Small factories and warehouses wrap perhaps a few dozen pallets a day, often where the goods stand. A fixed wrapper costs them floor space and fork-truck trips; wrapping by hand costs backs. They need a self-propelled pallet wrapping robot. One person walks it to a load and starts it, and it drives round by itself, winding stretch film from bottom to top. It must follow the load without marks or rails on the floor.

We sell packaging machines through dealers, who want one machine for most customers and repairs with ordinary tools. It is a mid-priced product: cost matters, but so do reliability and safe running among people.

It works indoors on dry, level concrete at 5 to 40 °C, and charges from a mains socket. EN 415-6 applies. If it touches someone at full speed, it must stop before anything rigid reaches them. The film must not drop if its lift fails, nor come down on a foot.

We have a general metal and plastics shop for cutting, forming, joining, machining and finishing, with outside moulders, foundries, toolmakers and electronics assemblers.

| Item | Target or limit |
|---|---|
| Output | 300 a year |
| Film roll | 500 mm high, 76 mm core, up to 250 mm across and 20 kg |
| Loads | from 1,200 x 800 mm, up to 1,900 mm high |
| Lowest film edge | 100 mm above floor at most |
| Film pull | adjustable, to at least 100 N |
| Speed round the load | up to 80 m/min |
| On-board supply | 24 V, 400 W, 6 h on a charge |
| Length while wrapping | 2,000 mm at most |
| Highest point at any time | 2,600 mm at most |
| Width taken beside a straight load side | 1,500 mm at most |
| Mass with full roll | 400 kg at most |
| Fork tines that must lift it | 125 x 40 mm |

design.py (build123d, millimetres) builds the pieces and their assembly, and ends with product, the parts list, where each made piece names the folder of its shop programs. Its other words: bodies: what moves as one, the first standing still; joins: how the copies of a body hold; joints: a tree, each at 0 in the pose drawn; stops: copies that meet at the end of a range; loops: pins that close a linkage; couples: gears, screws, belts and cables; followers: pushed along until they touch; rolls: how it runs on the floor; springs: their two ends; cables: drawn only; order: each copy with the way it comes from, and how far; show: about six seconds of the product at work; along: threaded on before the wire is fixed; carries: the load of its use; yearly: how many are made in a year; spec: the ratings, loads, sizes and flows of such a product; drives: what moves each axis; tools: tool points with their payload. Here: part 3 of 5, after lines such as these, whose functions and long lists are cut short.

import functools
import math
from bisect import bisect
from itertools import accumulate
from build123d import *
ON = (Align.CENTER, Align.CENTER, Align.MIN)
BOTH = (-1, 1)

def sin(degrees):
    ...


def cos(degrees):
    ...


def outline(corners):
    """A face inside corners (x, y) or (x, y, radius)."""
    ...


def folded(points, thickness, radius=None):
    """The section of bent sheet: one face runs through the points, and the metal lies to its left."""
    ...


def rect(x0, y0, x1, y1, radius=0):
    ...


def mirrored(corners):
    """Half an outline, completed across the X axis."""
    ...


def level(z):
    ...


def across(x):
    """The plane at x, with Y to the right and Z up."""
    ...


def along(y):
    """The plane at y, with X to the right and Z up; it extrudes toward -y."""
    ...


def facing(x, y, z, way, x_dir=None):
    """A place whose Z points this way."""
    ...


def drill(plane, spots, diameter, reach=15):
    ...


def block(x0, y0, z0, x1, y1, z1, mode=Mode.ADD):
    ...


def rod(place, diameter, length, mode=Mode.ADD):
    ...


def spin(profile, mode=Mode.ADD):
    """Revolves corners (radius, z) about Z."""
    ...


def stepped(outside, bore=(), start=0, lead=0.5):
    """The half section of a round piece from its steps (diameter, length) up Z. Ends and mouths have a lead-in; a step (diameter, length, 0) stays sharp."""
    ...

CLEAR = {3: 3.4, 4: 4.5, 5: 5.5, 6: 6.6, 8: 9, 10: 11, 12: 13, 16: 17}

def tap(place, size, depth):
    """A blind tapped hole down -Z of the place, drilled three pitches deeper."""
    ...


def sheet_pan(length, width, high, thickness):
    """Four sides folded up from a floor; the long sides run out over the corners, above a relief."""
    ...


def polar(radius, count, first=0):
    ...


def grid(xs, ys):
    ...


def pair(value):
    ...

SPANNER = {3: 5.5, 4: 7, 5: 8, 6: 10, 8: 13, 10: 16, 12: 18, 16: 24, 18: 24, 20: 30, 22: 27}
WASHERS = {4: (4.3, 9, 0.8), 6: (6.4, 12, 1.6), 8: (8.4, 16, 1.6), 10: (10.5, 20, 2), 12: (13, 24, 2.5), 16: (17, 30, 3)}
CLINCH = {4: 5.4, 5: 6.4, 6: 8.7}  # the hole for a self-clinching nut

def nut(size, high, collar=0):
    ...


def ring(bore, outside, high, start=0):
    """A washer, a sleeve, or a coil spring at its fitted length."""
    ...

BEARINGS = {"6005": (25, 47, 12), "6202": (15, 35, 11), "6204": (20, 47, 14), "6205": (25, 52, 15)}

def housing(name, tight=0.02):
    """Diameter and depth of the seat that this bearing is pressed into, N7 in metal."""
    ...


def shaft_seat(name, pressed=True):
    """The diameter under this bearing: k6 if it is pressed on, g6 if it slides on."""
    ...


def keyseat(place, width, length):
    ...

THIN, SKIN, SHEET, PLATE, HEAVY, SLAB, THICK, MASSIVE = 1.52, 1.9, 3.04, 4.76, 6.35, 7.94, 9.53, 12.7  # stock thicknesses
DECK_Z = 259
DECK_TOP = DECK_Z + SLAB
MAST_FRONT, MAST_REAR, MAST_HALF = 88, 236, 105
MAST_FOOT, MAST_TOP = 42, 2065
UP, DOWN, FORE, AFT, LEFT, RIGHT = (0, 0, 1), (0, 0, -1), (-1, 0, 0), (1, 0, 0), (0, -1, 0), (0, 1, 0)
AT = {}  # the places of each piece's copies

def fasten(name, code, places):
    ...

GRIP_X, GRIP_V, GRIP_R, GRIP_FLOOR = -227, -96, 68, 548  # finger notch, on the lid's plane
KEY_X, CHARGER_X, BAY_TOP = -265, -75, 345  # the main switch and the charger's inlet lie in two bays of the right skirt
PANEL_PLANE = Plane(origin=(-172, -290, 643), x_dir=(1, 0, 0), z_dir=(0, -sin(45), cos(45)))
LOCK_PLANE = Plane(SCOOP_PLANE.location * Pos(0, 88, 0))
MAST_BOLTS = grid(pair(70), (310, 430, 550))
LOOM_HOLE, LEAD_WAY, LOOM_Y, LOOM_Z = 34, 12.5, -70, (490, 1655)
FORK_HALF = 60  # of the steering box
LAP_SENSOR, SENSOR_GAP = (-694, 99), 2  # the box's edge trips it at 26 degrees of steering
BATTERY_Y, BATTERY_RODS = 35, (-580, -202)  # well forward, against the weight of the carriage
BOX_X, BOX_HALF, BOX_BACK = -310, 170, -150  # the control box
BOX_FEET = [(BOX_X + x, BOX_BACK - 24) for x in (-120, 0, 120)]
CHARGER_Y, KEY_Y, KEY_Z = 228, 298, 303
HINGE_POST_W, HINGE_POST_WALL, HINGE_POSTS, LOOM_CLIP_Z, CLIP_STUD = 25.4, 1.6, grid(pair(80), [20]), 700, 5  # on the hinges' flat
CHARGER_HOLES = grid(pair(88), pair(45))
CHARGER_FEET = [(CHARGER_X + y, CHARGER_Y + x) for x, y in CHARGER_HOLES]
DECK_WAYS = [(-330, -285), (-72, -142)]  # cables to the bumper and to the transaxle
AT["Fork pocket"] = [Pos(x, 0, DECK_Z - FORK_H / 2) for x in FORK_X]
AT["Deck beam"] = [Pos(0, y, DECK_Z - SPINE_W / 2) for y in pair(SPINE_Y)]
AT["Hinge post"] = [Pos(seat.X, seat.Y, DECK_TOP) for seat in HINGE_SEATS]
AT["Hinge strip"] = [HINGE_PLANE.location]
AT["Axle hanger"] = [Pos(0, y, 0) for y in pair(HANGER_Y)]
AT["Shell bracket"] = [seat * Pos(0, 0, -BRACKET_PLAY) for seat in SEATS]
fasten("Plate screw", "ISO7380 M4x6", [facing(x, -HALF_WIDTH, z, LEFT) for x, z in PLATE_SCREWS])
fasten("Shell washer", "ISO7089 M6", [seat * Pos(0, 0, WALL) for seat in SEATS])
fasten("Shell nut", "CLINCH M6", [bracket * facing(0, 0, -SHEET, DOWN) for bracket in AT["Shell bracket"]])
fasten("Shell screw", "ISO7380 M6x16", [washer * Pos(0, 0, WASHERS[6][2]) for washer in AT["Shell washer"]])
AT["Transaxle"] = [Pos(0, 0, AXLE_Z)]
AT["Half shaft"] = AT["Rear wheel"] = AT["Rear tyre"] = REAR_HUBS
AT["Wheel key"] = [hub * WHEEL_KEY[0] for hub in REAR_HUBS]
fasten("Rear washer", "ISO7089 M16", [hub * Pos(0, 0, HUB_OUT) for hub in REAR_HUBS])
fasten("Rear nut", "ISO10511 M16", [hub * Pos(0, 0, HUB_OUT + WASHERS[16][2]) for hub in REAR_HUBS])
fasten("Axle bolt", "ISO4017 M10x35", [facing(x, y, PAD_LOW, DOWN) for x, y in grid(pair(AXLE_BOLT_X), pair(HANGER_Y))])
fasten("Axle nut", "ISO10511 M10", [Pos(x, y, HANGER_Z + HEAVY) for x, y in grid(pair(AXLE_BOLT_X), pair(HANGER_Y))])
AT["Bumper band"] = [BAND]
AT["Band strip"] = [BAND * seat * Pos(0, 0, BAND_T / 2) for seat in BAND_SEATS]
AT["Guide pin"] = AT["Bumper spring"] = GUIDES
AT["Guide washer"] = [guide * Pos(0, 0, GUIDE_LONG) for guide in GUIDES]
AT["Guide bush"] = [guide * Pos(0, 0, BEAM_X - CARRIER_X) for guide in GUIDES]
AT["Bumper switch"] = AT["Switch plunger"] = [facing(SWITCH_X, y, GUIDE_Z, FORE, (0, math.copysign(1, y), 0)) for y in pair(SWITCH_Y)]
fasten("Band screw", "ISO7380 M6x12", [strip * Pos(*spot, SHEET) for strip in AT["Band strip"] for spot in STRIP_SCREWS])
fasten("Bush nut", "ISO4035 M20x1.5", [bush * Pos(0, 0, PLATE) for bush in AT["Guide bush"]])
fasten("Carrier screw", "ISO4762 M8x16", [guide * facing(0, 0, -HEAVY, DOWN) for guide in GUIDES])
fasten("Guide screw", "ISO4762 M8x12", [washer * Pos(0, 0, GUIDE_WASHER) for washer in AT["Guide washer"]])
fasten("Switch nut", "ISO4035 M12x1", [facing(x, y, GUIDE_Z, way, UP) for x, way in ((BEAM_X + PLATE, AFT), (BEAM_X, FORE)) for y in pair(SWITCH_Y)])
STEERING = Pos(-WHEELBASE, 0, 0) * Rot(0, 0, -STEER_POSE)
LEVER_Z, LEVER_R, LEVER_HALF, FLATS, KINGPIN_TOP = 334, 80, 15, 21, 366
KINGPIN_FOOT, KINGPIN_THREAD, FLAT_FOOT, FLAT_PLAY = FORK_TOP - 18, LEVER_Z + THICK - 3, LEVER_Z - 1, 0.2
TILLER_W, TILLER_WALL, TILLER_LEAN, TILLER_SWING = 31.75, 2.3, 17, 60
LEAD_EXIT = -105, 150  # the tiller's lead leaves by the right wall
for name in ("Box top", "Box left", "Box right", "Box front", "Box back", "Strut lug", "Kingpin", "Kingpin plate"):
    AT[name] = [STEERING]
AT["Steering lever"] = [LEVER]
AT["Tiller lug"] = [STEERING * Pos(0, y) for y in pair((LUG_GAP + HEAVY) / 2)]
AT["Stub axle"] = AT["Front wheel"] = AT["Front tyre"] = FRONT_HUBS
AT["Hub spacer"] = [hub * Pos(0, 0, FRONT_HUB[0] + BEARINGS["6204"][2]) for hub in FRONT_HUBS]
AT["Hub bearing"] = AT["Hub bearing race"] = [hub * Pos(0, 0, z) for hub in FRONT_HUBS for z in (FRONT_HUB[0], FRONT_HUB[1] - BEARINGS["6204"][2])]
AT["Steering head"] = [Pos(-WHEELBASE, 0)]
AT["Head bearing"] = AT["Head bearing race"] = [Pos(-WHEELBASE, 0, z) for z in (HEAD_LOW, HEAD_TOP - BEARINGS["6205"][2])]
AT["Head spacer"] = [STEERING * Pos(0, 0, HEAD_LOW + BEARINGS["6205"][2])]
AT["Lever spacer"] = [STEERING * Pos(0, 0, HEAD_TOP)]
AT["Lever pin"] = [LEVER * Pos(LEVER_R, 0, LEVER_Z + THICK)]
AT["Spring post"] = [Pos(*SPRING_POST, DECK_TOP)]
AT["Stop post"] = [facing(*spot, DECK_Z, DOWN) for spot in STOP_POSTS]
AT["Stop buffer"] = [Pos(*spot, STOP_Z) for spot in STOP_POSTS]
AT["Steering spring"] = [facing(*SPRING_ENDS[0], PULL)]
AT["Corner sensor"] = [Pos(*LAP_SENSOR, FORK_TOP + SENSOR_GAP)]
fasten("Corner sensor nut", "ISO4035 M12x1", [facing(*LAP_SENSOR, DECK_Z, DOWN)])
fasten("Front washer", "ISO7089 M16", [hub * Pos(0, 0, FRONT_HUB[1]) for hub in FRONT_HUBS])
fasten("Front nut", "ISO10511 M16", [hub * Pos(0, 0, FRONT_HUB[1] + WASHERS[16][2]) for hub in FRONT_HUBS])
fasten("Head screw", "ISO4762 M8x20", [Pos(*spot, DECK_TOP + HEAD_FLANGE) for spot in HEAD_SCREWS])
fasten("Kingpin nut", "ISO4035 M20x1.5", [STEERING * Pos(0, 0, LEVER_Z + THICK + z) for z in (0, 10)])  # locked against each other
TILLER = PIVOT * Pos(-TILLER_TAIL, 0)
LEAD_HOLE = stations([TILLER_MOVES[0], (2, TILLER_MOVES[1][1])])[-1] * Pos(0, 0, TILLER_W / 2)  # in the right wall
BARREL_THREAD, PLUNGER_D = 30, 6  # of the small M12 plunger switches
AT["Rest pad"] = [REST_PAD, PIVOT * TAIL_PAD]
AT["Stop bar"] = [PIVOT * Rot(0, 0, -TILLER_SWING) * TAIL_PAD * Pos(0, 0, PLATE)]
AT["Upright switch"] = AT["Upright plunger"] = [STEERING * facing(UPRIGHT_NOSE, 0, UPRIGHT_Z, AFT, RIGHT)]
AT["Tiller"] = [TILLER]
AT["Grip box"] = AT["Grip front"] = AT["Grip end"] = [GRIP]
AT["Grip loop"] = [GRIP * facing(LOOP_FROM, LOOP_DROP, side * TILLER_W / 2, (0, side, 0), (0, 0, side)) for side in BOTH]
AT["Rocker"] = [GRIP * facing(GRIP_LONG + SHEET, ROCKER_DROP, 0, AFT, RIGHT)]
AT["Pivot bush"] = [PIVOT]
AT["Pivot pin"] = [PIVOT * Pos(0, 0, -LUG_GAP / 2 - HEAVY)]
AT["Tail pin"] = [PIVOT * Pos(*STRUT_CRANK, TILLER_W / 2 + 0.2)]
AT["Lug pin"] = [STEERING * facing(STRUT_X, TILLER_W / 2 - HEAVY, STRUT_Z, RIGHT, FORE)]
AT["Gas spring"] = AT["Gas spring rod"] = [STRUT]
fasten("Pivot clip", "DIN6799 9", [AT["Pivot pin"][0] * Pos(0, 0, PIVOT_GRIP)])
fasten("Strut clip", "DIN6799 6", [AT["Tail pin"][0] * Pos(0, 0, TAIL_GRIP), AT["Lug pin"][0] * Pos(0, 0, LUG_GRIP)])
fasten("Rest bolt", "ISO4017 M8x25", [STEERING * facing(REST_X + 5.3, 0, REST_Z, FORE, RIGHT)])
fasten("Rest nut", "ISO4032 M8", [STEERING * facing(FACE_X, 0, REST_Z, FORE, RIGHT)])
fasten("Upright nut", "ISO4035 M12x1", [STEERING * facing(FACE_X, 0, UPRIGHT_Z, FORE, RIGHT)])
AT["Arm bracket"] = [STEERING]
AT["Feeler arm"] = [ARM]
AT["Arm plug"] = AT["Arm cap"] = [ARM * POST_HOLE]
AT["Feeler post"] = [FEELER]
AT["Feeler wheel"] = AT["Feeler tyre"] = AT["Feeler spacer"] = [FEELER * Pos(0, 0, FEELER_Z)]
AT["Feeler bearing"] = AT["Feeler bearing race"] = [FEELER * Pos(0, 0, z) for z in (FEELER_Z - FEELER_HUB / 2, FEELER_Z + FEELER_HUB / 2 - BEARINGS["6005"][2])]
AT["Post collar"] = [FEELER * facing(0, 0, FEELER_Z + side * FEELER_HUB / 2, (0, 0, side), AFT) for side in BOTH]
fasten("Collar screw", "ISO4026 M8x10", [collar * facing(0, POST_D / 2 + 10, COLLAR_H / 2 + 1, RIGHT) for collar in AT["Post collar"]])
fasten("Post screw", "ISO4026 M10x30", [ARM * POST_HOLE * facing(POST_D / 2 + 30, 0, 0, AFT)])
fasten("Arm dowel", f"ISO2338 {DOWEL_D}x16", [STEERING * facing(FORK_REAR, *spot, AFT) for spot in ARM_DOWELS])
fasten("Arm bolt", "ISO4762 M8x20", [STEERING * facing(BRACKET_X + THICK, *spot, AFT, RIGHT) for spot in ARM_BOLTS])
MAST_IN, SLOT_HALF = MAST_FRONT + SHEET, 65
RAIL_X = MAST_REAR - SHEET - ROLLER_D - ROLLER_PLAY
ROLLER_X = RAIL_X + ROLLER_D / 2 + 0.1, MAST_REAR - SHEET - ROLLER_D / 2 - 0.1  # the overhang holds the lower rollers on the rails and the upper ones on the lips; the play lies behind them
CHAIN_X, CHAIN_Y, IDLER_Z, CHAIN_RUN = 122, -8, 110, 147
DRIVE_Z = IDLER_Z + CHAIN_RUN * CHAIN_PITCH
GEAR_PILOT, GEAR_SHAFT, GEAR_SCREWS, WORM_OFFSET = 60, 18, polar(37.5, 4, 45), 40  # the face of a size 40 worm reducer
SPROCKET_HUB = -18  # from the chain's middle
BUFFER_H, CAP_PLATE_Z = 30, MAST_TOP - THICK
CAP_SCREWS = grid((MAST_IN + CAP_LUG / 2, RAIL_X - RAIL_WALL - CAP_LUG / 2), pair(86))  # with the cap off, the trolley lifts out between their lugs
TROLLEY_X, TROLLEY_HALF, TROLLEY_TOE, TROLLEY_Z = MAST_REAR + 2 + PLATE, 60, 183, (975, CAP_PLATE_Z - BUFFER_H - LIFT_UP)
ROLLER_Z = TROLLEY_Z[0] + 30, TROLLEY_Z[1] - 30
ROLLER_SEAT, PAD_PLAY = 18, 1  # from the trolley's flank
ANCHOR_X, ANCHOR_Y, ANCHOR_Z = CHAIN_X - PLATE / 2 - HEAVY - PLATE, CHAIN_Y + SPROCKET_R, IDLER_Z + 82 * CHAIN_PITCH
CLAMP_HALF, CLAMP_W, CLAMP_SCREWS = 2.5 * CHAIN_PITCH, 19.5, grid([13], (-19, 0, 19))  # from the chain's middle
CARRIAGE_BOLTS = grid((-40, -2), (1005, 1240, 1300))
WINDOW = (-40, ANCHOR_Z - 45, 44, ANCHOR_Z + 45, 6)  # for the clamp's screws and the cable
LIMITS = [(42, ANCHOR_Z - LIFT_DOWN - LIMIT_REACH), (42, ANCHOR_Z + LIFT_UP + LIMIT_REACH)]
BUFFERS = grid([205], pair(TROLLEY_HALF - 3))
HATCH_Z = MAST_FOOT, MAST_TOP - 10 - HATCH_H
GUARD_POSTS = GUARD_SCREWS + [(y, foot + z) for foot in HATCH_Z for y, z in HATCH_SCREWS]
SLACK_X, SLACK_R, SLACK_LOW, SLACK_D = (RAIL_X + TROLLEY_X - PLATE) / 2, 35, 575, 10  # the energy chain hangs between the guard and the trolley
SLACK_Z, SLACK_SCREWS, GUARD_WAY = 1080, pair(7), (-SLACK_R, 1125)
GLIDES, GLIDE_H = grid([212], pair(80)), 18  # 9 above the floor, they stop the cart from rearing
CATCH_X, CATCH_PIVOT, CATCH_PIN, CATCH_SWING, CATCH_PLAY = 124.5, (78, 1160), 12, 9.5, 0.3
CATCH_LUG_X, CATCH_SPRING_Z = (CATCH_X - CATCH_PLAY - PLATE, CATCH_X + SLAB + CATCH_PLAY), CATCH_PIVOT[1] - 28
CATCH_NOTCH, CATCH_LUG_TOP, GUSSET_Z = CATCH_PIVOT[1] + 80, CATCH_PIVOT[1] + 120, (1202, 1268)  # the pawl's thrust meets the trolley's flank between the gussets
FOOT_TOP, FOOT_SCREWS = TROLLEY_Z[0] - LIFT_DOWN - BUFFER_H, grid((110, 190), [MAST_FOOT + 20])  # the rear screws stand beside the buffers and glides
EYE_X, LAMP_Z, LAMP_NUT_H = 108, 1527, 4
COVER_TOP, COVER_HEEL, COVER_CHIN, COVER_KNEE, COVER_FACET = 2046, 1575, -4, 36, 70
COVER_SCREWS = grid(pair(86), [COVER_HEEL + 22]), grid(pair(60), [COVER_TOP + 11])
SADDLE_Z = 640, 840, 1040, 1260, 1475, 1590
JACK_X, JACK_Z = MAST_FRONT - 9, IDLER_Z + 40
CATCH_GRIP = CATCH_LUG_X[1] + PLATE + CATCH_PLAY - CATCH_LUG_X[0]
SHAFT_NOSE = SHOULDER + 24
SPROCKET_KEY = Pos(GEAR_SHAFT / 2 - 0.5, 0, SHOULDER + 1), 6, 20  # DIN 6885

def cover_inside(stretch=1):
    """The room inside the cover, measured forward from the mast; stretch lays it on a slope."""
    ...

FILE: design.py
def make_cover_roof():
    with BuildPart() as roof:
        extrude(level(COVER_TOP - THIN) * outline([(MAST_FRONT - x, *rest) for x, *rest in cover_inside()]), THIN)
        extrude(along(0) * folded([(MAST_FRONT - 10, COVER_TOP - THIN), (MAST_FRONT, COVER_TOP - THIN), (MAST_FRONT, MAST_TOP - 1)], THIN), MAST_HALF - THIN - 0.15, both=True)
        drill(across(MAST_FRONT), COVER_SCREWS[1], CLEAR[5], 2)
    return roof.part


GEARBOX = facing(MAST_FRONT, CHAIN_Y, DRIVE_Z, AFT, RIGHT)
IDLER = facing(CHAIN_X, CHAIN_Y, IDLER_Z, AFT, RIGHT)
ROLLER_PINS = [facing(x, side * TROLLEY_HALF, z, (0, side, 0), UP) for side in BOTH for x, z in zip(ROLLER_X, ROLLER_Z)]
CATCH = facing(CATCH_X, *CATCH_PIVOT, AFT, RIGHT)
AT["Rail"] = [Pos(RAIL_X, side * (MAST_HALF - SHEET), MAST_FOOT + 10) * Rot(0, 0, 135 + 45 * side) for side in BOTH]
AT["Cable saddle"] = [Pos(0, 0, z) for z in SADDLE_Z]
AT["Lamp duct"] = [Pos(0, 0, LAMP_Z)]
AT["Cap lug"] = [Pos(*spot, CAP_PLATE_Z) for spot in CAP_SCREWS]
AT["Lift buffer"] = [Pos(*spot, FOOT_TOP) for spot in BUFFERS] + [facing(*spot, CAP_PLATE_Z, DOWN) for spot in BUFFERS]
AT["Guard post"] = [facing(MAST_IN, *spot, AFT) for spot in GUARD_POSTS]
AT["Guard hatch"] = [Pos(0, 0, z) for z in HATCH_Z]
AT["Slack bracket"] = [facing(RAIL_X, -SLACK_R, SLACK_Z, AFT, UP), facing(TROLLEY_X - PLATE, SLACK_R, SLACK_Z, FORE, UP)]
AT["Tip glide"] = [facing(*spot, FOOT_TOP - HEAVY, DOWN) for spot in GLIDES]
AT["Catch ladder"] = [Pos(CATCH_X + SLAB / 2, MAST_HALF - SHEET)]
AT["Catch pawl"] = [CATCH]
AT["Catch pin"] = [CATCH * Pos(0, 0, CATCH_LUG_X[0] - CATCH_X)]
AT["Catch lug"] = [Pos(x, 0) for x in CATCH_LUG_X]
AT["Trolley gusset"] = [Pos(0, 0, z) for z in GUSSET_Z]
AT["Catch spring"] = [facing(CATCH_X + SLAB / 2, TROLLEY_HALF, CATCH_SPRING_Z, RIGHT)]
AT["Chain clamp"] = AT["Clamp spacer"] = [facing(CHAIN_X, ANCHOR_Y, ANCHOR_Z, AFT, (0, side, 0)) for side in BOTH]
AT["Lifting eye"] = [Pos(EYE_X, 0, MAST_TOP + SHEET)]
AT["Lamp base"] = AT["Lamp lens"] = [facing(MAST_FRONT, 0, LAMP_Z, FORE)]
AT["Lamp nut"] = [facing(MAST_IN, 0, LAMP_Z, AFT, UP)]
AT["Lift gearmotor"] = AT["Lift shaft"] = [GEARBOX]
AT["Sprocket key"] = [GEARBOX * SPROCKET_KEY[0]]
AT["Drive sprocket"] = [GEARBOX * Pos(0, 0, CHAIN_X - MAST_FRONT)]
AT["Shaft washer"] = [GEARBOX * Pos(0, 0, SHAFT_NOSE + 1)]
AT["Idler sprocket"] = AT["Idler hub"] = AT["Chain"] = [IDLER]
AT["Idler spacer"] = [IDLER * Pos(0, 0, MAST_IN - CHAIN_X)]
AT["Lift sensor"] = [facing(ANCHOR_X - SENSOR_GAP, *spot, FORE) for spot in LIMITS]
AT["Roller pin"] = ROLLER_PINS
AT["Guide roller"] = AT["Roller bearing"] = AT["Roller bearing race"] = [pin * Pos(0, 0, ROLLER_SEAT) for pin in ROLLER_PINS]
AT["Side pad"] = [pin * Pos(0, 0, ROLLER_SEAT + BEARINGS["6202"][2]) for pin in ROLLER_PINS]
fasten("Mast washer", "ISO7089 M10", [facing(MAST_FRONT - HEAVY, *spot, FORE) for spot in MAST_BOLTS])
fasten("Mast bolt", "ISO4017 M10x25", [washer * Pos(0, 0, WASHERS[10][2]) for washer in AT["Mast washer"]])
fasten("Foot screw", "ISO7380 M6x16", [facing(x, side * (MAST_HALF + HEAVY), z, (0, side, 0)) for side in BOTH for x, z in FOOT_SCREWS])
fasten("Foot nut", "CLINCH M6", [screw * facing(0, 0, -HEAVY - SHEET, DOWN) for screw in AT["Foot screw"]])
fasten("Guard screw", "ISO7380 M5x8", [facing(RAIL_X, *spot, AFT) for spot in GUARD_POSTS])
fasten("Eye nut", "ISO4035 M12", [facing(EYE_X, 0, CAP_PLATE_Z, DOWN)])  # it locks the eye in the tapped plate
fasten("Cap screw", "ISO7380 M8x30", [Pos(*spot, MAST_TOP + SHEET) for spot in CAP_SCREWS])
fasten("Gearbox screw", "ISO4762 M6x12", [GEARBOX * Pos(*spot, SHEET) for spot in GEAR_SCREWS])
fasten("Sprocket screw", "ISO4026 M6x12", [AT["Drive sprocket"][0] * facing(0, GEAR_SHAFT / 2 + 12, SPROCKET_HUB + 6, RIGHT)])
fasten("Shaft screw", "ISO4762 M6x16", [AT["Shaft washer"][0] * Pos(0, 0, 2)])
fasten("Idler bolt", "ISO4017 M12x65", [IDLER * Pos(0, 0, 9)])
fasten("Idler washer", "ISO7089 M12", [facing(MAST_FRONT, CHAIN_Y, IDLER_Z, FORE, RIGHT)])
fasten("Idler nut", "ISO10511 M12", [facing(MAST_FRONT - WASHERS[12][2], CHAIN_Y, IDLER_Z, FORE, RIGHT)])
fasten("Jack screw", "ISO4026 M8x50", [Pos(JACK_X, CHAIN_Y, IDLER_Z + SPANNER[12] / 2 + 50)])
fasten("Lift sensor nut", "ISO4035 M12x1", [facing(MAST_FRONT, *spot, FORE) for spot in LIMITS])
fasten("Roller nut", "ISO4035 M12", [pin * facing(0, 0, -PLATE, DOWN) for pin in ROLLER_PINS])
fasten("Anchor screw", "ISO4762 M4x16", [clamp * Pos(*spot, PLATE / 2) for clamp in AT["Chain clamp"] for spot in CLAMP_SCREWS])
fasten("Catch clip", "DIN6799 9", [AT["Catch pin"][0] * Pos(0, 0, CATCH_GRIP) * Rot(0, 0, -90)])
fasten("Catch screw", "ISO4762 M5x6", AT["Catch spring"])  # its head centres the spring
fasten("Slack screw", "ISO7380 M4x12", [bracket * facing(x, 0, -sheet, DOWN) for bracket, sheet in zip(AT["Slack bracket"], (THIN, PLATE)) for x in SLACK_SCREWS])
fasten("Cover screw", "ISO7380 M5x8", [facing(MAST_FRONT - THIN, *spot, FORE) for spot in COVER_SCREWS[0] + COVER_SCREWS[1]])
fasten("Cover nut", "CLINCH M5", [screw * facing(0, 0, -THIN - SHEET, DOWN) for screw in AT["Cover screw"]])

# ---------------------------------------------------------------- film carriage: roll spindle, braked roller and two idlers
# The film leaves the front of the roll, wraps about 180 degrees of the braked roller from behind, and passes in front of both idlers to the load.

FLOOR_Z, ROOF_Z, BACK_HALF, BACK_TOE = 960, 1535, 100, 285
BACK_IN = TROLLEY_X + PLATE
BRAKE_AT, SPINDLE_AT = (450, 70), (500, -142)
IDLERS = (356, 42), (330, 165)
FLOOR_EDGE = [(TROLLEY_X, -BACK_HALF - 8, 4), (340, -BACK_HALF - 8, 60), (470, -205, 60), (562, -205, 58), (562, -90, 58), (505, 115, 50), (365, 205, 40), (290, 205, 40), (TROLLEY_X, BACK_HALF + 8, 4)]
HOOD_X, HOOD_Y, HOOD_TOP = (244, 557), (-12, 200), 1633  # a roll of 250 lifts past it
PILLARS, ROOF_SCREWS, ROOF_WAY = [(300, 20), (530, 172)], grid((8, 54), [ROOF_Z - 37]), (300, 55)
PUCK_D, PUCK_H, PUCK_SCREWS = 70, 14, polar(26.5, 3)
BRAKE_DISC = 88, 4
BRAKE_D, BRAKE_LIFT, BRAKE_H, BRAKE_EARS, BRAKE_EAR, BOBBIN = 150, 6, 46, grid(pair(90), [0]), 4, 15  # it rides on the journal, and two rubber bobbins take its torque
FAN_W, FAN_H, FAN_SCREWS = 120, 25, grid(pair(52.5), pair(52.5))
TRIP_TRAVEL, TRIP_PIN, TRIP_PINS, TRIP_SWITCHES = 7, 10, ((275, -40), (432, -152), (525, -50), (420, 140)), ((268, 25), (518, 0))  # the switches open after 1.5
TRIP_Z = FLOOR_Z - SLAB - TRIP_TRAVEL
ROLL_LOW, ROLL_D, ROLL_H, CORE_D = 976, 224, 500, 76.2  # a film roll on a 3 inch core
STUB_H, END_FLOAT = 4, 1  # each roller stands on its lower bearing, and its upper one floats
DRUM_D, DRUM_WALL, DRUM_TOP, SLEEVE_D, SLEEVE_Z, RIB_PITCH = 69.85, 1.6, 1506, 80, (970, 1498), 8
SLEEVE_BORE = 69
TUBE_D, TUBE_WALL, TUBE_LIP = 50.8, 1.6, 2
TUBE_BORE = TUBE_D - 2 * TUBE_WALL
BRAKE_SHAFT, JOURNAL_END = 14, 52
BRAKE_KEY = Pos(BRAKE_SHAFT / 2 - 0.5, 0, ROOF_Z + 18), 5, 25  # DIN 6885
SPINDLE_D, SPINDLE_TOP, SPOOL_Z = 25.4, 1461, (1020, 1425)
SPIGOT = TUBE_BORE - 0.4, 18
SPOOL_SCREWS = [facing(TUBE_D / 2, 0, z, AFT) for z in (SPOOL_Z[0] + SPIGOT[1] / 2, SPOOL_Z[1] - SPIGOT[1] / 2)]
SOCKET_X, SOCKET_Z, SOCKET_EAR, CONDUIT_Z, PHOTOCELL_Z = 271, 1394, 47, 1198, 1440
ELBOW = facing(0, 0, 14, (cos(42), sin(42), 0))  # the gland's outlet


def make_carriage_back():
    with BuildPart() as back:
        extrude(level(FLOOR_Z) * folded(mirrored([(BACK_TOE, BACK_HALF), (TROLLEY_X, BACK_HALF)]), PLATE), ROOF_Z - FLOOR_Z)
        extrude(across(TROLLEY_X) * rect(*WINDOW), PLATE, mode=Mode.SUBTRACT)
        drill(across(TROLLEY_X), CARRIAGE_BOLTS, CLEAR[6])
        drill(across(TROLLEY_X), ROOF_SCREWS, CLEAR[6])
        drill(across(TROLLEY_X), [(SLACK_R, SLACK_Z + z) for z in SLACK_SCREWS], 8.5)
        drill(along(-BACK_HALF), [(SOCKET_X, SOCKET_Z)], 16)
        drill(along(-BACK_HALF), [(SOCKET_X, CONDUIT_Z)], 20)
        drill(along(-BACK_HALF), grid([SOCKET_X], (SOCKET_Z - SOCKET_EAR, SOCKET_Z + SOCKET_EAR)), 4)
        drill(along(BACK_HALF), [(SOCKET_X, PHOTOCELL_Z)], 18.5)
    return back.part


def make_carriage_floor():
    with BuildPart() as floor:
        extrude(level(FLOOR_Z) * outline(FLOOR_EDGE), -SLAB)
        drill(level(FLOOR_Z), [BRAKE_AT, *IDLERS], CLEAR[8])
        drill(level(FLOOR_Z), [SPINDLE_AT], CLEAR[10])
        drill(level(FLOOR_Z), TRIP_PINS, TRIP_PIN + 0.8)
        drill(level(FLOOR_Z), TRIP_SWITCHES, 12)
    return floor.part


def make_trip_plate():
    """It hangs loose under the whole floor. About 15 N from below lift it, and the lift stops within 4 mm."""
    with BuildPart() as plate:
        extrude(level(TRIP_Z) * outline(FLOOR_EDGE), -SHEET)
        drill(level(TRIP_Z), [BRAKE_AT, *IDLERS, SPINDLE_AT], 22)
        drill(level(TRIP_Z), TRIP_PINS, CLEAR[4])
    return plate.part

def make_trip_pin():
    with BuildPart() as pin:
        spin(stepped([(TRIP_PIN, TRIP_TRAVEL + SLAB), (15.5, 3)]))
        tap(facing(0, 0, 0, DOWN), 4, 9)
    return pin.part


def make_trip_plunger():
    with BuildPart() as plunger:
        spin(stepped([(PLUNGER_D, TRIP_TRAVEL + 13)], start=-TRIP_TRAVEL, lead=1))
    return plunger.part


def round_brake(spots):
    return [(BRAKE_AT[0] + x, BRAKE_AT[1] + y) for x, y in spots]


def make_carriage_roof():
    top, edge = ROOF_Z + HEAVY, BACK_IN + 19
    with BuildPart() as roof:
        extrude(along(85) * folded([(edge + 10, top), (BACK_IN, top), (BACK_IN, ROOF_Z - 55)], HEAVY), 85 - HOOD_Y[0] - 3)
        extrude(level(ROOF_Z) * outline([(edge, HOOD_Y[0] + 3), (HOOD_X[1] - 3, HOOD_Y[0] + 3, 5), (HOOD_X[1] - 3, HOOD_Y[1] - 3, 5), (edge, HOOD_Y[1] - 3, 5)]), HEAVY)
        drill(across(BACK_IN), ROOF_SCREWS, 6)
        drill(level(top), [BRAKE_AT], 24)
        drill(level(top), [ROOF_WAY], LEAD_WAY)
        drill(level(top), IDLERS, CLEAR[8])
        drill(level(top), PILLARS, CLEAR[5])
        drill(level(top), round_brake(PUCK_SCREWS + BRAKE_EARS), 5)
    return roof.part


HOOD = facing(sum(HOOD_X) / 2, sum(HOOD_Y) / 2, HOOD_TOP, DOWN, AFT)
PILLAR_D, PILLAR_H = 12.7, HOOD_TOP - THIN - ROOF_Z - HEAVY


def make_hood():
    """The fan draws air through the slots in its top; it leaves by those at the rear and on the right."""
    long, wide = HOOD_X[1] - HOOD_X[0], HOOD_Y[1] - HOOD_Y[0]
    on_top = lambda spots: [(x - sum(HOOD_X) / 2, sum(HOOD_Y) / 2 - y) for x, y in spots]
    inlets = [rect(x - 3, -math.sqrt(56 ** 2 - x ** 2), x + 3, math.sqrt(56 ** 2 - x ** 2), 3) for x in range(-50, 51, 10)]
    outlets = lambda half: [rect(x - 3, 35, x + 3, 85, 3) for x in range(-half, half + 1, 14)]
    with BuildPart() as hood:
        sheet_pan(long, wide, HOOD_TOP - ROOF_Z - 0.5, THIN)
        drill(level(0), on_top(PILLARS), CLEAR[5])
        drill(level(0), on_top(round_brake(FAN_SCREWS)), CLEAR[4])
        extrude([Pos(*on_top([BRAKE_AT])[0]) * slot for slot in inlets], THIN, mode=Mode.SUBTRACT)
        extrude([across(long / 2) * slot for slot in outlets(70)], -THIN, mode=Mode.SUBTRACT)
        extrude([along(-wide / 2) * slot for slot in outlets(84)], -THIN, mode=Mode.SUBTRACT)
    return hood.part


def make_brake_fan():
    with BuildPart() as fan:
        extrude(rect(-FAN_W / 2, -FAN_W / 2, FAN_W / 2, FAN_W / 2, 6), FAN_H)
        rod(Pos(), FAN_W - 4, FAN_H, Mode.SUBTRACT)
        rod(Pos(0, 0, 3), 42, FAN_H - 3)
        with Locations((0, 0, FAN_H - 1)), PolarLocations(39, 4, 45):
            Box(42, 4, 2)
        with Locations((0, 0, 12)), PolarLocations(36, 7), Locations(Rot(35, 0, 0)):
            Box(36, 24, 1.5)
        drill(level(0), FAN_SCREWS, CLEAR[4], FAN_H)
    return fan.part


def make_hood_pillar():
    with BuildPart() as pillar:
        rod(Pos(), PILLAR_D, PILLAR_H)
        tap(Pos(0, 0, PILLAR_H), 5, 14)
        tap(facing(0, 0, 0, DOWN), 5, 14)
    return pillar.part


def make_roller_stub():
    """The bearing's standing inner ring slides onto it."""
    bore, width = shaft_seat("6202", pressed=False), BEARINGS["6202"][2]
    with BuildPart() as stub:
        spin(stepped([(21, STUB_H), (bore, width)], [(8, STUB_H + width, 0)]))
    return stub.part


def make_drum():
    return ring(DRUM_D - 2 * DRUM_WALL, DRUM_D, DRUM_TOP - FLOOR_Z - STUB_H - 2 * TUBE_LIP)


def make_drum_sleeve():
    """Moulded by itself round a solid core, and blown onto the drum with air; its stretch holds it. Fine ribs grip the film."""
    long, crest = SLEEVE_Z[1] - SLEEVE_Z[0], SLEEVE_D / 2
    ribs = [corner for z in range(0, long, RIB_PITCH) for corner in ((crest - 1, z), (crest, z + 1.5), (crest, z + RIB_PITCH - 1.5))]
    with BuildPart() as sleeve:
        spin([(SLEEVE_BORE / 2, -1), *ribs, (crest - 1, long), (SLEEVE_BORE / 2, long + 1)])
    return sleeve.part


def make_drum_end():
    """Its lip sets it square on the tube."""
    seat, width = housing("6202", 0.01)
    with BuildPart() as end:
        spin(stepped([(DRUM_D, TUBE_LIP, 0), (DRUM_D - 2 * DRUM_WALL - 0.25, 16)], [(seat, width), (31, TUBE_LIP + 16 - width, 0)]))
    return end.part


def make_brake_journal():
    """Pressed into the drum's upper end, down to the shoulder."""
    _, seat, width = BEARINGS["6202"]
    with BuildPart() as journal:
        spin(stepped([(seat + 0.04, width), (20, ROOF_Z - END_FLOAT - width - DRUM_TOP), (shaft_seat("6202"), width + END_FLOAT + 1), (BRAKE_SHAFT - 0.03, JOURNAL_END)], start=DRUM_TOP - width))
        keyseat(*BRAKE_KEY)
    return journal.part


def make_bearing_puck():
    """The standing outer ring of the journal's bearing slides in its bore, H7."""
    with BuildPart() as puck:
        spin(stepped([(PUCK_D, PUCK_H)], [(BEARINGS["6202"][1] + 0.02, PUCK_H)], -PUCK_H))
        drill(level(0), PUCK_SCREWS, CLEAR[5])
    return puck.part


def make_film_brake():
    """A finned case with a torque arm and a terminal box; the origin lies on the roof."""
    with BuildPart() as brake:
        rod(Pos(0, 0, BRAKE_LIFT), BRAKE_D - 50, BRAKE_H)
        with Locations((0, 0, BRAKE_LIFT)), PolarLocations(BRAKE_D / 2 - 15, 24):
            Box(30, 3, BRAKE_H, align=ON)
        block(-BRAKE_D / 2, -12, BRAKE_LIFT + BRAKE_H - 22, 30 - BRAKE_D / 2, 12, BRAKE_LIFT + BRAKE_H)
        extrude(level(BOBBIN) * rect(BRAKE_EARS[0][0] - 9, -9, BRAKE_EARS[1][0] + 9, 9, 8), BRAKE_EAR)
        rod(Pos(), 30.2, BRAKE_LIFT + BRAKE_H, Mode.SUBTRACT)
        rod(Pos(0, 0, BRAKE_LIFT + (BRAKE_H - BRAKE_DISC[1]) / 2 - 0.2), BRAKE_DISC[0] + 2, BRAKE_DISC[1] + 0.4, Mode.SUBTRACT)
        drill(level(BOBBIN), BRAKE_EARS, CLEAR[5])
    return brake.part


def make_brake_bobbin():
    with BuildPart() as bobbin:
        spin(stepped([(5, 6), (BOBBIN, BOBBIN, 1), (5, 12)], start=-6))
    return bobbin.part


def make_brake_rotor():
    with BuildPart() as rotor:
        hub = 30, (BRAKE_H - BRAKE_DISC[1]) / 2
        spin(stepped([hub, BRAKE_DISC, hub], [(BRAKE_SHAFT, BRAKE_H)], BRAKE_LIFT))
        block(0, -2.5, 0, BRAKE_SHAFT / 2 + 2.3, 2.5, BRAKE_LIFT + BRAKE_H, Mode.SUBTRACT)
    return rotor.part


def make_idler_tube():
    return ring(TUBE_BORE, TUBE_D, ROOF_Z - FLOOR_Z - 2 * (STUB_H + TUBE_LIP) - END_FLOAT)


def make_idler_end():
    seat, width = housing("6202")
    with BuildPart() as end:
        spin(stepped([(TUBE_D, TUBE_LIP, 0), (TUBE_BORE - 0.3, 16)], [(seat, width), (31, TUBE_LIP + 16 - width, 0)]))
    return end.part


def make_spindle():
    with BuildPart() as spindle:
        rod(Pos(0, 0, FLOOR_Z), SPINDLE_D, SPINDLE_TOP - FLOOR_Z)
        tap(Pos(0, 0, SPINDLE_TOP), 10, 22)
        tap(facing(0, 0, FLOOR_Z, DOWN), 10, 22)
    return spindle.part


def make_drag_washer():
    """The roll's weight presses it, and keeps the roll from running on."""
    return ring(SPINDLE_D + 0.6, 70, STUB_H)


def make_lower_adapter():
    low = FLOOR_Z + STUB_H
    with BuildPart() as adapter:
        spin(stepped([(110, ROLL_LOW - low, 1), (CORE_D - 1, SPOOL_Z[0] - ROLL_LOW, 3), SPIGOT], [(SPINDLE_D + 0.4, SPOOL_Z[0] + SPIGOT[1] - low)], low))
        drill(Plane(SPOOL_SCREWS[0]), [(0, 0)], 4)
    return adapter.part


def make_upper_adapter():
    with BuildPart() as adapter:
        spin(stepped([SPIGOT, (CORE_D - 1, SPINDLE_TOP - 1 - SPOOL_Z[1], 6)], [(SPINDLE_D + 0.4, SPINDLE_TOP - 1 + SPIGOT[1] - SPOOL_Z[1])], SPOOL_Z[1] - SPIGOT[1]))
        drill(Plane(SPOOL_SCREWS[1]), [(0, 0)], 4)
    return adapter.part


def make_spool_tube():
    with BuildPart() as tube:
        add(ring(TUBE_BORE, TUBE_D, SPOOL_Z[1] - SPOOL_Z[0], SPOOL_Z[0]))
        for place in SPOOL_SCREWS:
            drill(Plane(place), [(0, 0)], CLEAR[4])
    return tube.part


def make_spindle_cap():
    return ring(CLEAR[10], 40, SHEET)


def make_film_roll():
    return ring(CORE_D, ROLL_D, ROLL_H)


def make_carriage_socket():
    with BuildPart() as socket:
        extrude(rect(-14, -SOCKET_EAR - 6, 14, SOCKET_EAR + 6, 5), 3)
        extrude(rect(-14, -38, 14, 38, 4), 10)
        drill(level(0), grid([0], pair(SOCKET_EAR)), CLEAR[4], 4)
    return socket.part


def make_carriage_plug():
    """A hooded plug, latched on its socket; the conduit leaves downward."""
    with BuildPart() as plug:
        extrude(level(10) * rect(-15, -38, 15, 38, 4), 28)
        fillet(plug.faces().sort_by().last.edges(), 3)
        rod(facing(0, -38, 22, LEFT), 20, 18)
    return plug.part


def make_conduit_gland():
    with BuildPart() as gland:
        spin(stepped([(20, 16), (24, 24, 3)], start=-16))
        rod(ELBOW, 19, 18)
    return gland.part


def make_photocell_nut():
    return nut(18, 4)


BRAKE_AXIS, SPINDLE = Pos(*BRAKE_AT), Pos(*SPINDLE_AT)
STUBS = [Pos(*spot, FLOOR_Z) for spot in (BRAKE_AT, *IDLERS)] + [facing(*spot, ROOF_Z, DOWN) for spot in IDLERS]
STUB_SEATS = [stub * Pos(0, 0, STUB_H + play) for stub, play in zip(STUBS, (0, 0, 0, END_FLOAT, END_FLOAT))]
AT["Hood"] = [HOOD]
AT["Hood pillar"] = [Pos(*spot, ROOF_Z + HEAVY) for spot in PILLARS]
AT["Roller stub"] = STUBS
AT["Film bearing"] = AT["Film bearing race"] = STUB_SEATS + [BRAKE_AXIS * Pos(0, 0, ROOF_Z - END_FLOAT - BEARINGS["6202"][2])]
AT["Drum"] = [STUB_SEATS[0] * Pos(0, 0, TUBE_LIP)]
AT["Drum sleeve"] = [BRAKE_AXIS * Pos(0, 0, SLEEVE_Z[0])]
AT["Drum end"] = [STUB_SEATS[0], BRAKE_AXIS * facing(0, 0, DRUM_TOP, DOWN)]
AT["Brake journal"] = [BRAKE_AXIS]
AT["Brake key"] = [BRAKE_AXIS * BRAKE_KEY[0]]
AT["Bearing puck"] = [BRAKE_AXIS * Pos(0, 0, ROOF_Z)]
AT["Film brake"] = AT["Brake rotor"] = [BRAKE_AXIS * Pos(0, 0, ROOF_Z + HEAVY)]
AT["Brake bobbin"] = [Pos(*spot, ROOF_Z + HEAVY) for spot in round_brake(BRAKE_EARS)]
AT["Brake fan"] = [facing(*BRAKE_AT, HOOD_TOP - THIN, DOWN, AFT)]
AT["Trip pin"] = [Pos(*spot, TRIP_Z) for spot in TRIP_PINS]
AT["Trip switch"] = AT["Trip plunger"] = [Pos(*spot, FLOOR_Z - SLAB) for spot in TRIP_SWITCHES]
AT["Idler tube"] = [seat * Pos(0, 0, TUBE_LIP) for seat in STUB_SEATS[1:3]]
AT["Idler end"] = STUB_SEATS[1:]
AT["Spindle"] = AT["Spool tube"] = AT["Lower adapter"] = AT["Upper adapter"] = [SPINDLE]
AT["Drag washer"] = [SPINDLE * Pos(0, 0, FLOOR_Z)]
AT["Spindle cap"] = [SPINDLE * Pos(0, 0, SPINDLE_TOP)]
AT["Film roll"] = [SPINDLE * Pos(0, 0, ROLL_LOW)]
AT["Carriage plug"] = AT["Carriage socket"] = [facing(SOCKET_X, -BACK_HALF, SOCKET_Z, LEFT, AFT)]
AT["Conduit gland"] = [facing(SOCKET_X, -BACK_HALF, CONDUIT_Z, LEFT, AFT)]
AT["Photocell"] = [facing(SOCKET_X, BACK_HALF + 28, PHOTOCELL_Z, LEFT)]
AT["Photocell nut"] = [facing(SOCKET_X, y, PHOTOCELL_Z, way, UP) for y, way in ((BACK_HALF, RIGHT), (BACK_HALF - PLATE, LEFT))]
fasten("Gland nut", "ISO4035 M20x1.5", [facing(SOCKET_X, PLATE - BACK_HALF, CONDUIT_Z, RIGHT, UP)])
fasten("Plug screw", "ISO4762 M4x8", [AT["Carriage plug"][0] * Pos(0, z, 3) for z in pair(SOCKET_EAR)])
fasten("Carriage bolt", "ISO4762 M6x16", [facing(BACK_IN, *spot, AFT) for spot in CARRIAGE_BOLTS])
fasten("Carriage nut", "CLINCH M6", [facing(TROLLEY_X - PLATE, *spot, FORE) for spot in CARRIAGE_BOLTS])
fasten("Roof screw", "ISO7380 M6x12", [facing(TROLLEY_X, *spot, FORE) for spot in ROOF_SCREWS])
fasten("Stub screw", "ISO7380 M8x20", [stub * facing(0, 0, -plate, DOWN) for stub, plate in zip(STUBS, (SLAB, SLAB, SLAB, HEAVY, HEAVY))])
fasten("Spindle screw", "ISO7380 M10x20", [SPINDLE * facing(0, 0, FLOOR_Z - SLAB, DOWN), SPINDLE * Pos(0, 0, SPINDLE_TOP + SHEET)])
fasten("Spool screw", "ISO7380 M4x12", [SPINDLE * place for place in SPOOL_SCREWS])
fasten("Puck screw", "ISO4762 M5x20", [facing(*spot, ROOF_Z - PUCK_H, DOWN) for spot in round_brake(PUCK_SCREWS)])
fasten("Brake nut", "ISO4032 M5", [bobbin * Pos(0, 0, BOBBIN + BRAKE_EAR) for bobbin in AT["Brake bobbin"]])
fasten("Fan screw", "ISO7380 M4x35", [Pos(*spot, HOOD_TOP) for spot in round_brake(FAN_SCREWS)])
fasten("Fan nut", "ISO10511 M4", [screw * facing(0, 0, -THIN - FAN_H, DOWN) for screw in AT["Fan screw"]])
fasten("Trip screw", "ISO7380 M4x10", [pin * facing(0, 0, -SHEET, DOWN) for pin in AT["Trip pin"]])
fasten("Trip nut", "ISO4035 M12x1", [Pos(*spot, FLOOR_Z) for spot in TRIP_SWITCHES])
fasten("Pillar screw", "ISO4762 M5x16", [facing(*spot, ROOF_Z, DOWN) for spot in PILLARS])
fasten("Hood screw", "ISO7380 M5x12", [Pos(*spot, HOOD_TOP) for spot in PILLARS])

# ---------------------------------------------------------------- batteries, charger and control box

BATTERY_W, BATTERY_L, BATTERY_H, BATTERY_GAP, POLE_Y = 172, 330, 214, 4, 130
BATTERY_X = sum(BATTERY_RODS) / 2
BATTERY_Z = DECK_TOP + SKIN
BATTERY_TOP = BATTERY_Z + BATTERY_H
POLE_H = 6
CAM_DEEP, CAM_HALF = 36, 9  # the lock's cam
KEEPER_Z = math.ceil((LOCK_PLANE.location * Pos(0, CAM_HALF, -CAM_DEEP)).position.Z)
BOX_TOP = KEEPER_Z - DECK_TOP - SKIN  # under the cover
BOX_DEEP, BOX_H, BOX_LIP = 96, BOX_TOP - 5, 24
BOX = facing(BOX_X, BOX_BACK, DECK_TOP, LEFT, AFT)  # the back of the control box: X along it, Y up, Z into it
BOX_WAYS = grid([66], (62, 185))  # depth and height, in both ends
BOX_SCREWS, BOX_TAB, BOX_TONGUE = grid(pair(BOX_HALF - 18), [17]), (22, 27), 100  # along the box and into it; width and reach of the tab under each; width of the tongue
POWER_AT, POWER_SIZE, POWER_HOLES = (-62, 160), (160, 150), grid(pair(74), pair(69)) + [(8, -69), (-21, 57.5), (14, 57.5)]
BOARD, POST_H = 1.6, 12
BOX_UNITS = {  # place, size, and half the distance between the two screws
    "Traction controller": ((85, 172), (90, 96, 34), 53),
    "Contactor": ((85, 58), (44, 56, 36), 30),
}
CLAMP_UNITS = {  # on top of the batteries, right under the lid
    "Fuse holder": ((-512, BATTERY_Y), (56, 26, 24), 36),
    "Battery socket": ((-420, BATTERY_Y), (56, 38, 18), 36),
    "Branch fuses": ((-336, BATTERY_Y), (44, 34, 24), 30),
    "Lift fuse": ((-262, BATTERY_Y), (40, 22, 24), 26),
}
UNITS = {**BOX_UNITS, **CLAMP_UNITS}
CLAMP_TOP = BATTERY_TOP + HEAVY
TERMINAL_H = 4
TERMINALS = {
    "Traction controller": {"minus": (-34, -34), "plus": (-17, -34), "motor a": (0, -34), "motor b": (17, -34), "signal": (-34, 34), "inhibit": (34, 34)},
    "Contactor": {"in": (-12, 14), "out": (12, 14), "coil": (0, -18)},
    "Fuse holder": {"in": (-18, 0), "out": (18, 0)},
    "Battery socket": {"plus": (-19, -8), "minus": (-19, 8)},
    "Lift fuse": {"in": (12, 0), "out": (-12, 0)},
    "Branch fuses": {"in": (-13, 0), "charger": (13, -8), "key": (13, 8)},
}
PLUG_X, PLUG_SIZE, PLUG_SUNK, PLUG_POLES = 9, (26, 32, 36), 12, {"plus": -8, "minus": 8}  # the half that pulls up out of the battery socket
JACKS = {  # the sockets on the power board
    "corner": (-57, 65), "tiller": (-43, 65), "panel": (-21, 65), "carriage": (5, 65), "upper limit": (23, 65), "counter": (37, 65), "lamp": (50, 65), "control": (61, 65),
    "left bumper": (-72, -22), "right bumper": (-72, -42), "upright": (-72, 10), "coil": (-58, -65), "controller": (-41, -65), "lower limit": (-24, -65), "brake": (-11, -65), "supply": (23, -64), "lift": (52, -64),
}
EAR = 3
KEEPER_X, KEEPER_OUT = GRIP_X + 38, -286
KEEPER_SCREWS = grid((KEEPER_X - 10, KEEPER_X + 10), [BOX_BACK - BOX_DEEP + 26])


def make_battery_tray():
    with BuildPart() as tray:
        sheet_pan(2 * BATTERY_W + BATTERY_GAP + 12, BATTERY_L + 12, 26, SKIN)
    return tray.part


def make_battery():
    with BuildPart() as battery:
        extrude(rect(-BATTERY_W / 2, -BATTERY_L / 2, BATTERY_W / 2, BATTERY_L / 2, 8), BATTERY_H)
        fillet(battery.faces().sort_by().last.edges(), 3)
        for y in pair(POLE_Y):
            rod(Pos(0, y, BATTERY_H), 20, POLE_H)
        drill(level(BATTERY_H), grid([0], pair(POLE_Y)), 8, 12)
    return battery.part


def ear_holes(units):
    return [(x + step, y) for (x, y), _, ear in units.values() for step in pair(ear)]


def make_battery_clamp():
    with BuildPart() as clamp:
        extrude(level(BATTERY_TOP) * rect(BATTERY_RODS[0] - 16, BATTERY_Y - 25, BATTERY_RODS[1] + 16, BATTERY_Y + 25, 8), HEAVY)
        drill(level(BATTERY_TOP), grid(BATTERY_RODS, [BATTERY_Y]), CLEAR[8])
        drill(level(BATTERY_TOP), ear_holes(CLAMP_UNITS), 4)
    return clamp.part


def make_cable_lug():
    """A crimped lug for an M8 screw; its barrel lies along X."""
    with BuildPart() as lug:
        extrude(outline([(-8, -8, 7), (18, -5), (18, 5), (-8, 8, 7)]), 2)
        rod(facing(14, 0, 5, AFT), 10, 16)
        drill(level(0), [(0, 0)], 8.4)
    return lug.part


def make_pole_cover():
    """It is pushed over the pole, the screw and the lug's barrel."""
    with BuildPart() as cover:
        rod(Pos(0, 0, -POLE_H), 25, POLE_H + 13)
        block(0, -8, -POLE_H, 30, 8, 13)
        rod(Pos(0, 0, -POLE_H), 19.6, POLE_H + 11, Mode.SUBTRACT)
        block(0, -6.5, -POLE_H, 30, 6.5, 11, Mode.SUBTRACT)
    return cover.part


def make_charger():
    with BuildPart() as charger:
        extrude(rect(-97, -58, 97, 58, 4), EAR)
        extrude(across(0) * outline([(-62, 0), (62, 0), (62, 70, 6), (-62, 70, 6)]), 78, both=True)
        with Locations(*((0, y, 70) for y in range(-48, 49, 12))):
            Box(116, 3, 16)
        block(62, -12, 30, 78, 12, 46, Mode.SUBTRACT)  # IEC 60320 C14 inlet, facing its bay in the skirt
        drill(level(0), CHARGER_HOLES, CLEAR[6])
    return charger.part


def make_control_box():
    """Open above and in front. The cover's lower edge drops behind its tongue, and two tabs take the cover's screws."""
    half, relief, hook = BOX_HALF, 2.25 * SKIN + 1, BOX_DEEP + 2 * SKIN
    wide, reach = BOX_TAB
    with BuildPart() as box:
        corners = [(BOX_LIP - half, BOX_DEEP), (-half, BOX_DEEP), (-half, 0), (half, 0), (half, BOX_DEEP), (half - BOX_LIP, BOX_DEEP)]
        extrude(along(BOX_H) * folded(corners, SKIN), BOX_H - relief)
        extrude(across(0) * folded([(0, 40), (0, 0), (20, 0)], SKIN), half - relief - 2, both=True)
        extrude(across(0) * folded([(20, hook + 3), (0, hook - 0.5), (0, 30)], SKIN), BOX_TONGUE / 2, both=True)
        for x, _ in BOX_SCREWS:
            extrude(across(x) * folded([(BOX_H - 20, 0), (BOX_TOP, 0), (BOX_TOP, reach)], SKIN), wide / 2, both=True)
        drill(along(0), [(x - BOX_X, BOX_BACK - y) for x, y in BOX_FEET], CLEAR[6], 3)
        drill(across(0), [(up, deep) for deep, up in BOX_WAYS], LOOM_HOLE, 2 * half)
        drill(along(BOX_TOP), BOX_SCREWS, CLINCH[4], 3)
        drill(level(0), ear_holes(BOX_UNITS), CLINCH[4])
        drill(level(0), [(POWER_AT[0] + x, POWER_AT[1] + y) for x, y in POWER_HOLES], 4.2)
    return box.part


def make_box_cover():
    """With its two screws out it lifts straight up through the hatch, and the lock's keeper with it."""
    front, top = BOX_DEEP + SKIN, BOX_TOP + SKIN
    with BuildPart() as cover:
        extrude(across(0) * folded([(top, 0), (top, front), (5, front)], SKIN), BOX_HALF, both=True)
        drill(along(top), BOX_SCREWS, CLEAR[4])
        drill(along(top), [(x - BOX_X, BOX_BACK - y) for x, y in KEEPER_SCREWS], CLINCH[4])
        for x in range(-120, 121, 20):
            extrude(level(front) * rect(x - 4, 130, x + 4, 225, 4), -SKIN, mode=Mode.SUBTRACT)
    return cover.part


def make_lock_keeper():
    with BuildPart() as keeper:
        extrude(level(KEEPER_Z) * rect(KEEPER_X - 20, KEEPER_OUT, KEEPER_X + 20, KEEPER_SCREWS[0][1] + 12, 4), SHEET)
        drill(level(KEEPER_Z), KEEPER_SCREWS, CLEAR[4])
    return keeper.part


def make_unit(name):
    """A bought case with its terminals, on a base with two ears."""
    _, (wide, high, deep), ear = UNITS[name]
    with BuildPart() as unit:
        extrude(rect(-ear - 6, -10, ear + 6, 10, 4), EAR)
        extrude(rect(-wide / 2, -high / 2, wide / 2, high / 2, 3), deep)
        fillet(unit.faces().sort_by().last.edges(), 2)
        for spot in TERMINALS[name].values():
            rod(Pos(*spot, deep), 10, TERMINAL_H)
        drill(level(0), grid(pair(ear), [0]), CLEAR[4])
    return unit.part


def make_battery_socket():
    wide, high, _ = PLUG_SIZE
    deep = UNITS["Battery socket"][1][2]
    with BuildPart() as socket:
        add(make_unit("Battery socket"))
        block(PLUG_X - wide / 2 - 0.1, -high / 2 - 0.1, deep - PLUG_SUNK, PLUG_X + wide / 2 + 0.1, high / 2 + 0.1, deep, Mode.SUBTRACT)
    return socket.part


def make_battery_plug():
    """With a collar to pull it by."""
    wide, high, deep = PLUG_SIZE
    with BuildPart() as plug:
        extrude(rect(-wide / 2, -high / 2, wide / 2, high / 2, 2), deep)
        extrude(level(deep - 5) * rect(-wide / 2, -high / 2 - 8, wide / 2, high / 2 + 8, 4), 5)
    return plug.part


def make_main_switch():
    """With its key."""
    with BuildPart() as switch:
        add(button_body(30, 10))
        extrude(across(0) * rect(-10, 9, 10, 32, 5), 1.2, both=True)
    return switch.part


def circuit_board(size, holes):
    with BuildPart() as board:
        extrude(rect(-size[0] / 2, -size[1] / 2, size[0] / 2, size[1] / 2, 3), BOARD)
        drill(level(0), holes, 3.2)
    return board.part


def make_power_board():
    return circuit_board(POWER_SIZE, POWER_HOLES)


def make_cable_bush():
    with BuildPart() as bush:
        spin(stepped([(LOOM_HOLE, 19), (LOOM_HOLE + 5, 2)], [(LOOM_HOLE - 4, 21, 1)], -19))
    return bush.part


def make_lead_bush():
    with BuildPart() as bush:
        spin(stepped([(LEAD_WAY, 8), (LEAD_WAY + 3, 1.5)], [(LEAD_WAY - 3, 9.5)], -8))
    return bush.part


def barbed(d, wall):
    """The half section of a stud below its head, for a hole of d in a wall; its barb springs out behind the wall."""
    return [(d / 2 - 0.7, -wall - 3.5), (d / 2 + 0.45, -wall - 0.1), (d / 2 - 0.05, -wall - 0.1), (d / 2 - 0.05, 0)]


def strain_relief(wall):
    """Its two halves pinch a cable of 4 as it snaps in."""
    with BuildPart() as grip:
        spin([(2.05, -wall - 3.5), *barbed(LEAD_WAY, wall), (LEAD_WAY / 2 + 1.5, 0), (LEAD_WAY / 2 + 1.5, 3), (4, 3), (4, 11), (2.05, 11)])
        block(-0.8, -LEAD_WAY, -wall - 3.5, 0.8, LEAD_WAY, 0, Mode.SUBTRACT)
    return grip.part


def make_wall_grip():
    return strain_relief(PLATE)


def make_lead_grip():
    return strain_relief(TILLER_WALL)


def cable_clip(wall):
    """Its split stud snaps into a hole; the loom runs along X."""
    with BuildPart() as clip:
        spin([(0, -wall - 3.5), *barbed(CLIP_STUD, wall), (0, 0)])
        block(-0.8, -CLIP_STUD, -wall - 3.5, 0.8, CLIP_STUD, 0, Mode.SUBTRACT)
        block(-5, -5, 0, 5, 5, 12)
        drill(across(0), [(0, CLIP_H)], 6.1)
    return clip.part


def make_post_clip():
    return cable_clip(HINGE_POST_WALL)


def make_lid_clip():
    return cable_clip(PLATE)


CLIP_H = 7
POWER_BOARD = BOX * Pos(*POWER_AT, POST_H)

AT["Battery tray"] = [Pos(BATTERY_X, BATTERY_Y, DECK_TOP)]
AT["Battery"] = [Pos(BATTERY_X + x, BATTERY_Y, BATTERY_Z) for x in pair((BATTERY_W + BATTERY_GAP) / 2)]
POLES = [battery * Pos(0, y, BATTERY_H + POLE_H) for battery in AT["Battery"] for y in pair(POLE_Y)]
AT["Cable lug"] = AT["Pole cover"] = [pole * Rot(0, 0, turn) for pole, turn in zip(POLES, (90, 0, 90, 180))]
AT["Charger"] = [Pos(CHARGER_X, CHARGER_Y, DECK_TOP) * Rot(0, 0, 90)]
AT["Control box"] = AT["Box cover"] = [BOX]
AT["Power board"] = [POWER_BOARD]
AT["Cable bush"] = ([Pos(*spot, DECK_TOP) for spot in DECK_WAYS] + [facing(x, LOOM_Y, z, FORE) for x, z in zip((MAST_FRONT - HEAVY, MAST_FRONT), LOOM_Z)]
                    + [BOX * facing(side * BOX_HALF, up, deep, (side, 0, 0)) for side in BOTH for deep, up in BOX_WAYS])
AT["Lead bush"] = [STEERING * facing(0, 0, KINGPIN_FOOT, DOWN), STEERING * Pos(0, 0, KINGPIN_TOP), Pos(*ROOF_WAY, ROOF_Z + HEAVY), facing(RAIL_X, *GUARD_WAY, AFT)]
AT["Wall grip"], AT["Lead grip"] = [STEERING * facing(LEAD_EXIT[0], FORK_HALF, LEAD_EXIT[1], RIGHT)], [TILLER * LEAD_HOLE]
AT["Main switch"] = [facing(KEY_X, KEY_Y + SHEET, KEY_Z, RIGHT, AFT)]
for name, (spot, _, _) in UNITS.items():
    AT[name] = [BOX * Pos(*spot, SKIN) if name in BOX_UNITS else Pos(*spot, CLAMP_TOP)]
AT["Battery plug"] = [AT["Battery socket"][0] * Pos(PLUG_X, 0, UNITS["Battery socket"][1][2] - PLUG_SUNK)]
fasten("Battery rod", "ROD M8x260", [Pos(x, BATTERY_Y, DECK_Z + 260) for x in BATTERY_RODS])
fasten("Wing nut", "DIN315 M8", [Pos(x, BATTERY_Y, CLAMP_TOP) for x in BATTERY_RODS])
fasten("Pole screw", "ISO4017 M8x16", [pole * Pos(0, 0, 2) for pole in POLES])
fasten("Charger screw", "ISO4762 M6x10", [Pos(*spot, DECK_TOP + EAR) for spot in CHARGER_FEET])
fasten("Box screw", "ISO4762 M6x8", [Pos(*spot, DECK_TOP + SKIN) for spot in BOX_FEET])
fasten("Unit screw", "ISO4762 M4x8", [BOX * Pos(*spot, SKIN + EAR) for spot in ear_holes(BOX_UNITS)])
fasten("Holder screw", "ISO4762 M4x8", [Pos(*spot, CLAMP_TOP + EAR) for spot in ear_holes(CLAMP_UNITS)])
fasten("Box nut", "CLINCH M4", [BOX * facing(*spot, 0, DOWN) for spot in ear_holes(BOX_UNITS)] + [BOX * facing(x, BOX_TOP - SKIN, deep, LEFT) for x, deep in BOX_SCREWS])
fasten("Keeper nut", "CLINCH M4", [facing(*spot, KEEPER_Z - SKIN, DOWN) for spot in KEEPER_SCREWS])
fasten("Box cover screw", "ISO7380 M4x8", [BOX * facing(x, BOX_TOP + SKIN, deep, RIGHT) for x, deep in BOX_SCREWS])
fasten("Keeper screw", "ISO4762 M4x8", [Pos(*spot, KEEPER_Z + SHEET) for spot in KEEPER_SCREWS])
fasten("Power standoff", "STANDOFF M3x12", [BOX * Pos(*POWER_AT) * Pos(*spot) for spot in POWER_HOLES])
fasten("Power board screw", "ISO4762 M3x8", [POWER_BOARD * Pos(*spot, BOARD) for spot in POWER_HOLES])

# ---------------------------------------------------------------- on the lid: keypad, buttons, lock and hinges

PANEL = PANEL_PLANE.location
KEY_ROWS, KEY_D, SQUARE_KEY = (97, 132, 167, 202), 29, 25
ROUND_KEYS, SQUARE_KEYS = grid((-120, -85, 85, 120), KEY_ROWS), grid([-38], KEY_ROWS)
DISPLAYS = [(14, 161, 26, 20), (14, 120, 38, 20)]  # middle, width, height
PILOT, START, STOP = (9, 202), (-23, 54), (25, 56)
KEYPAD_AT, KEYPAD_SIZE = (0, 149), (276, 140)
KEYPAD_POSTS = grid((-102.5, -61, 52, 102.5), (114.5, 184.5))
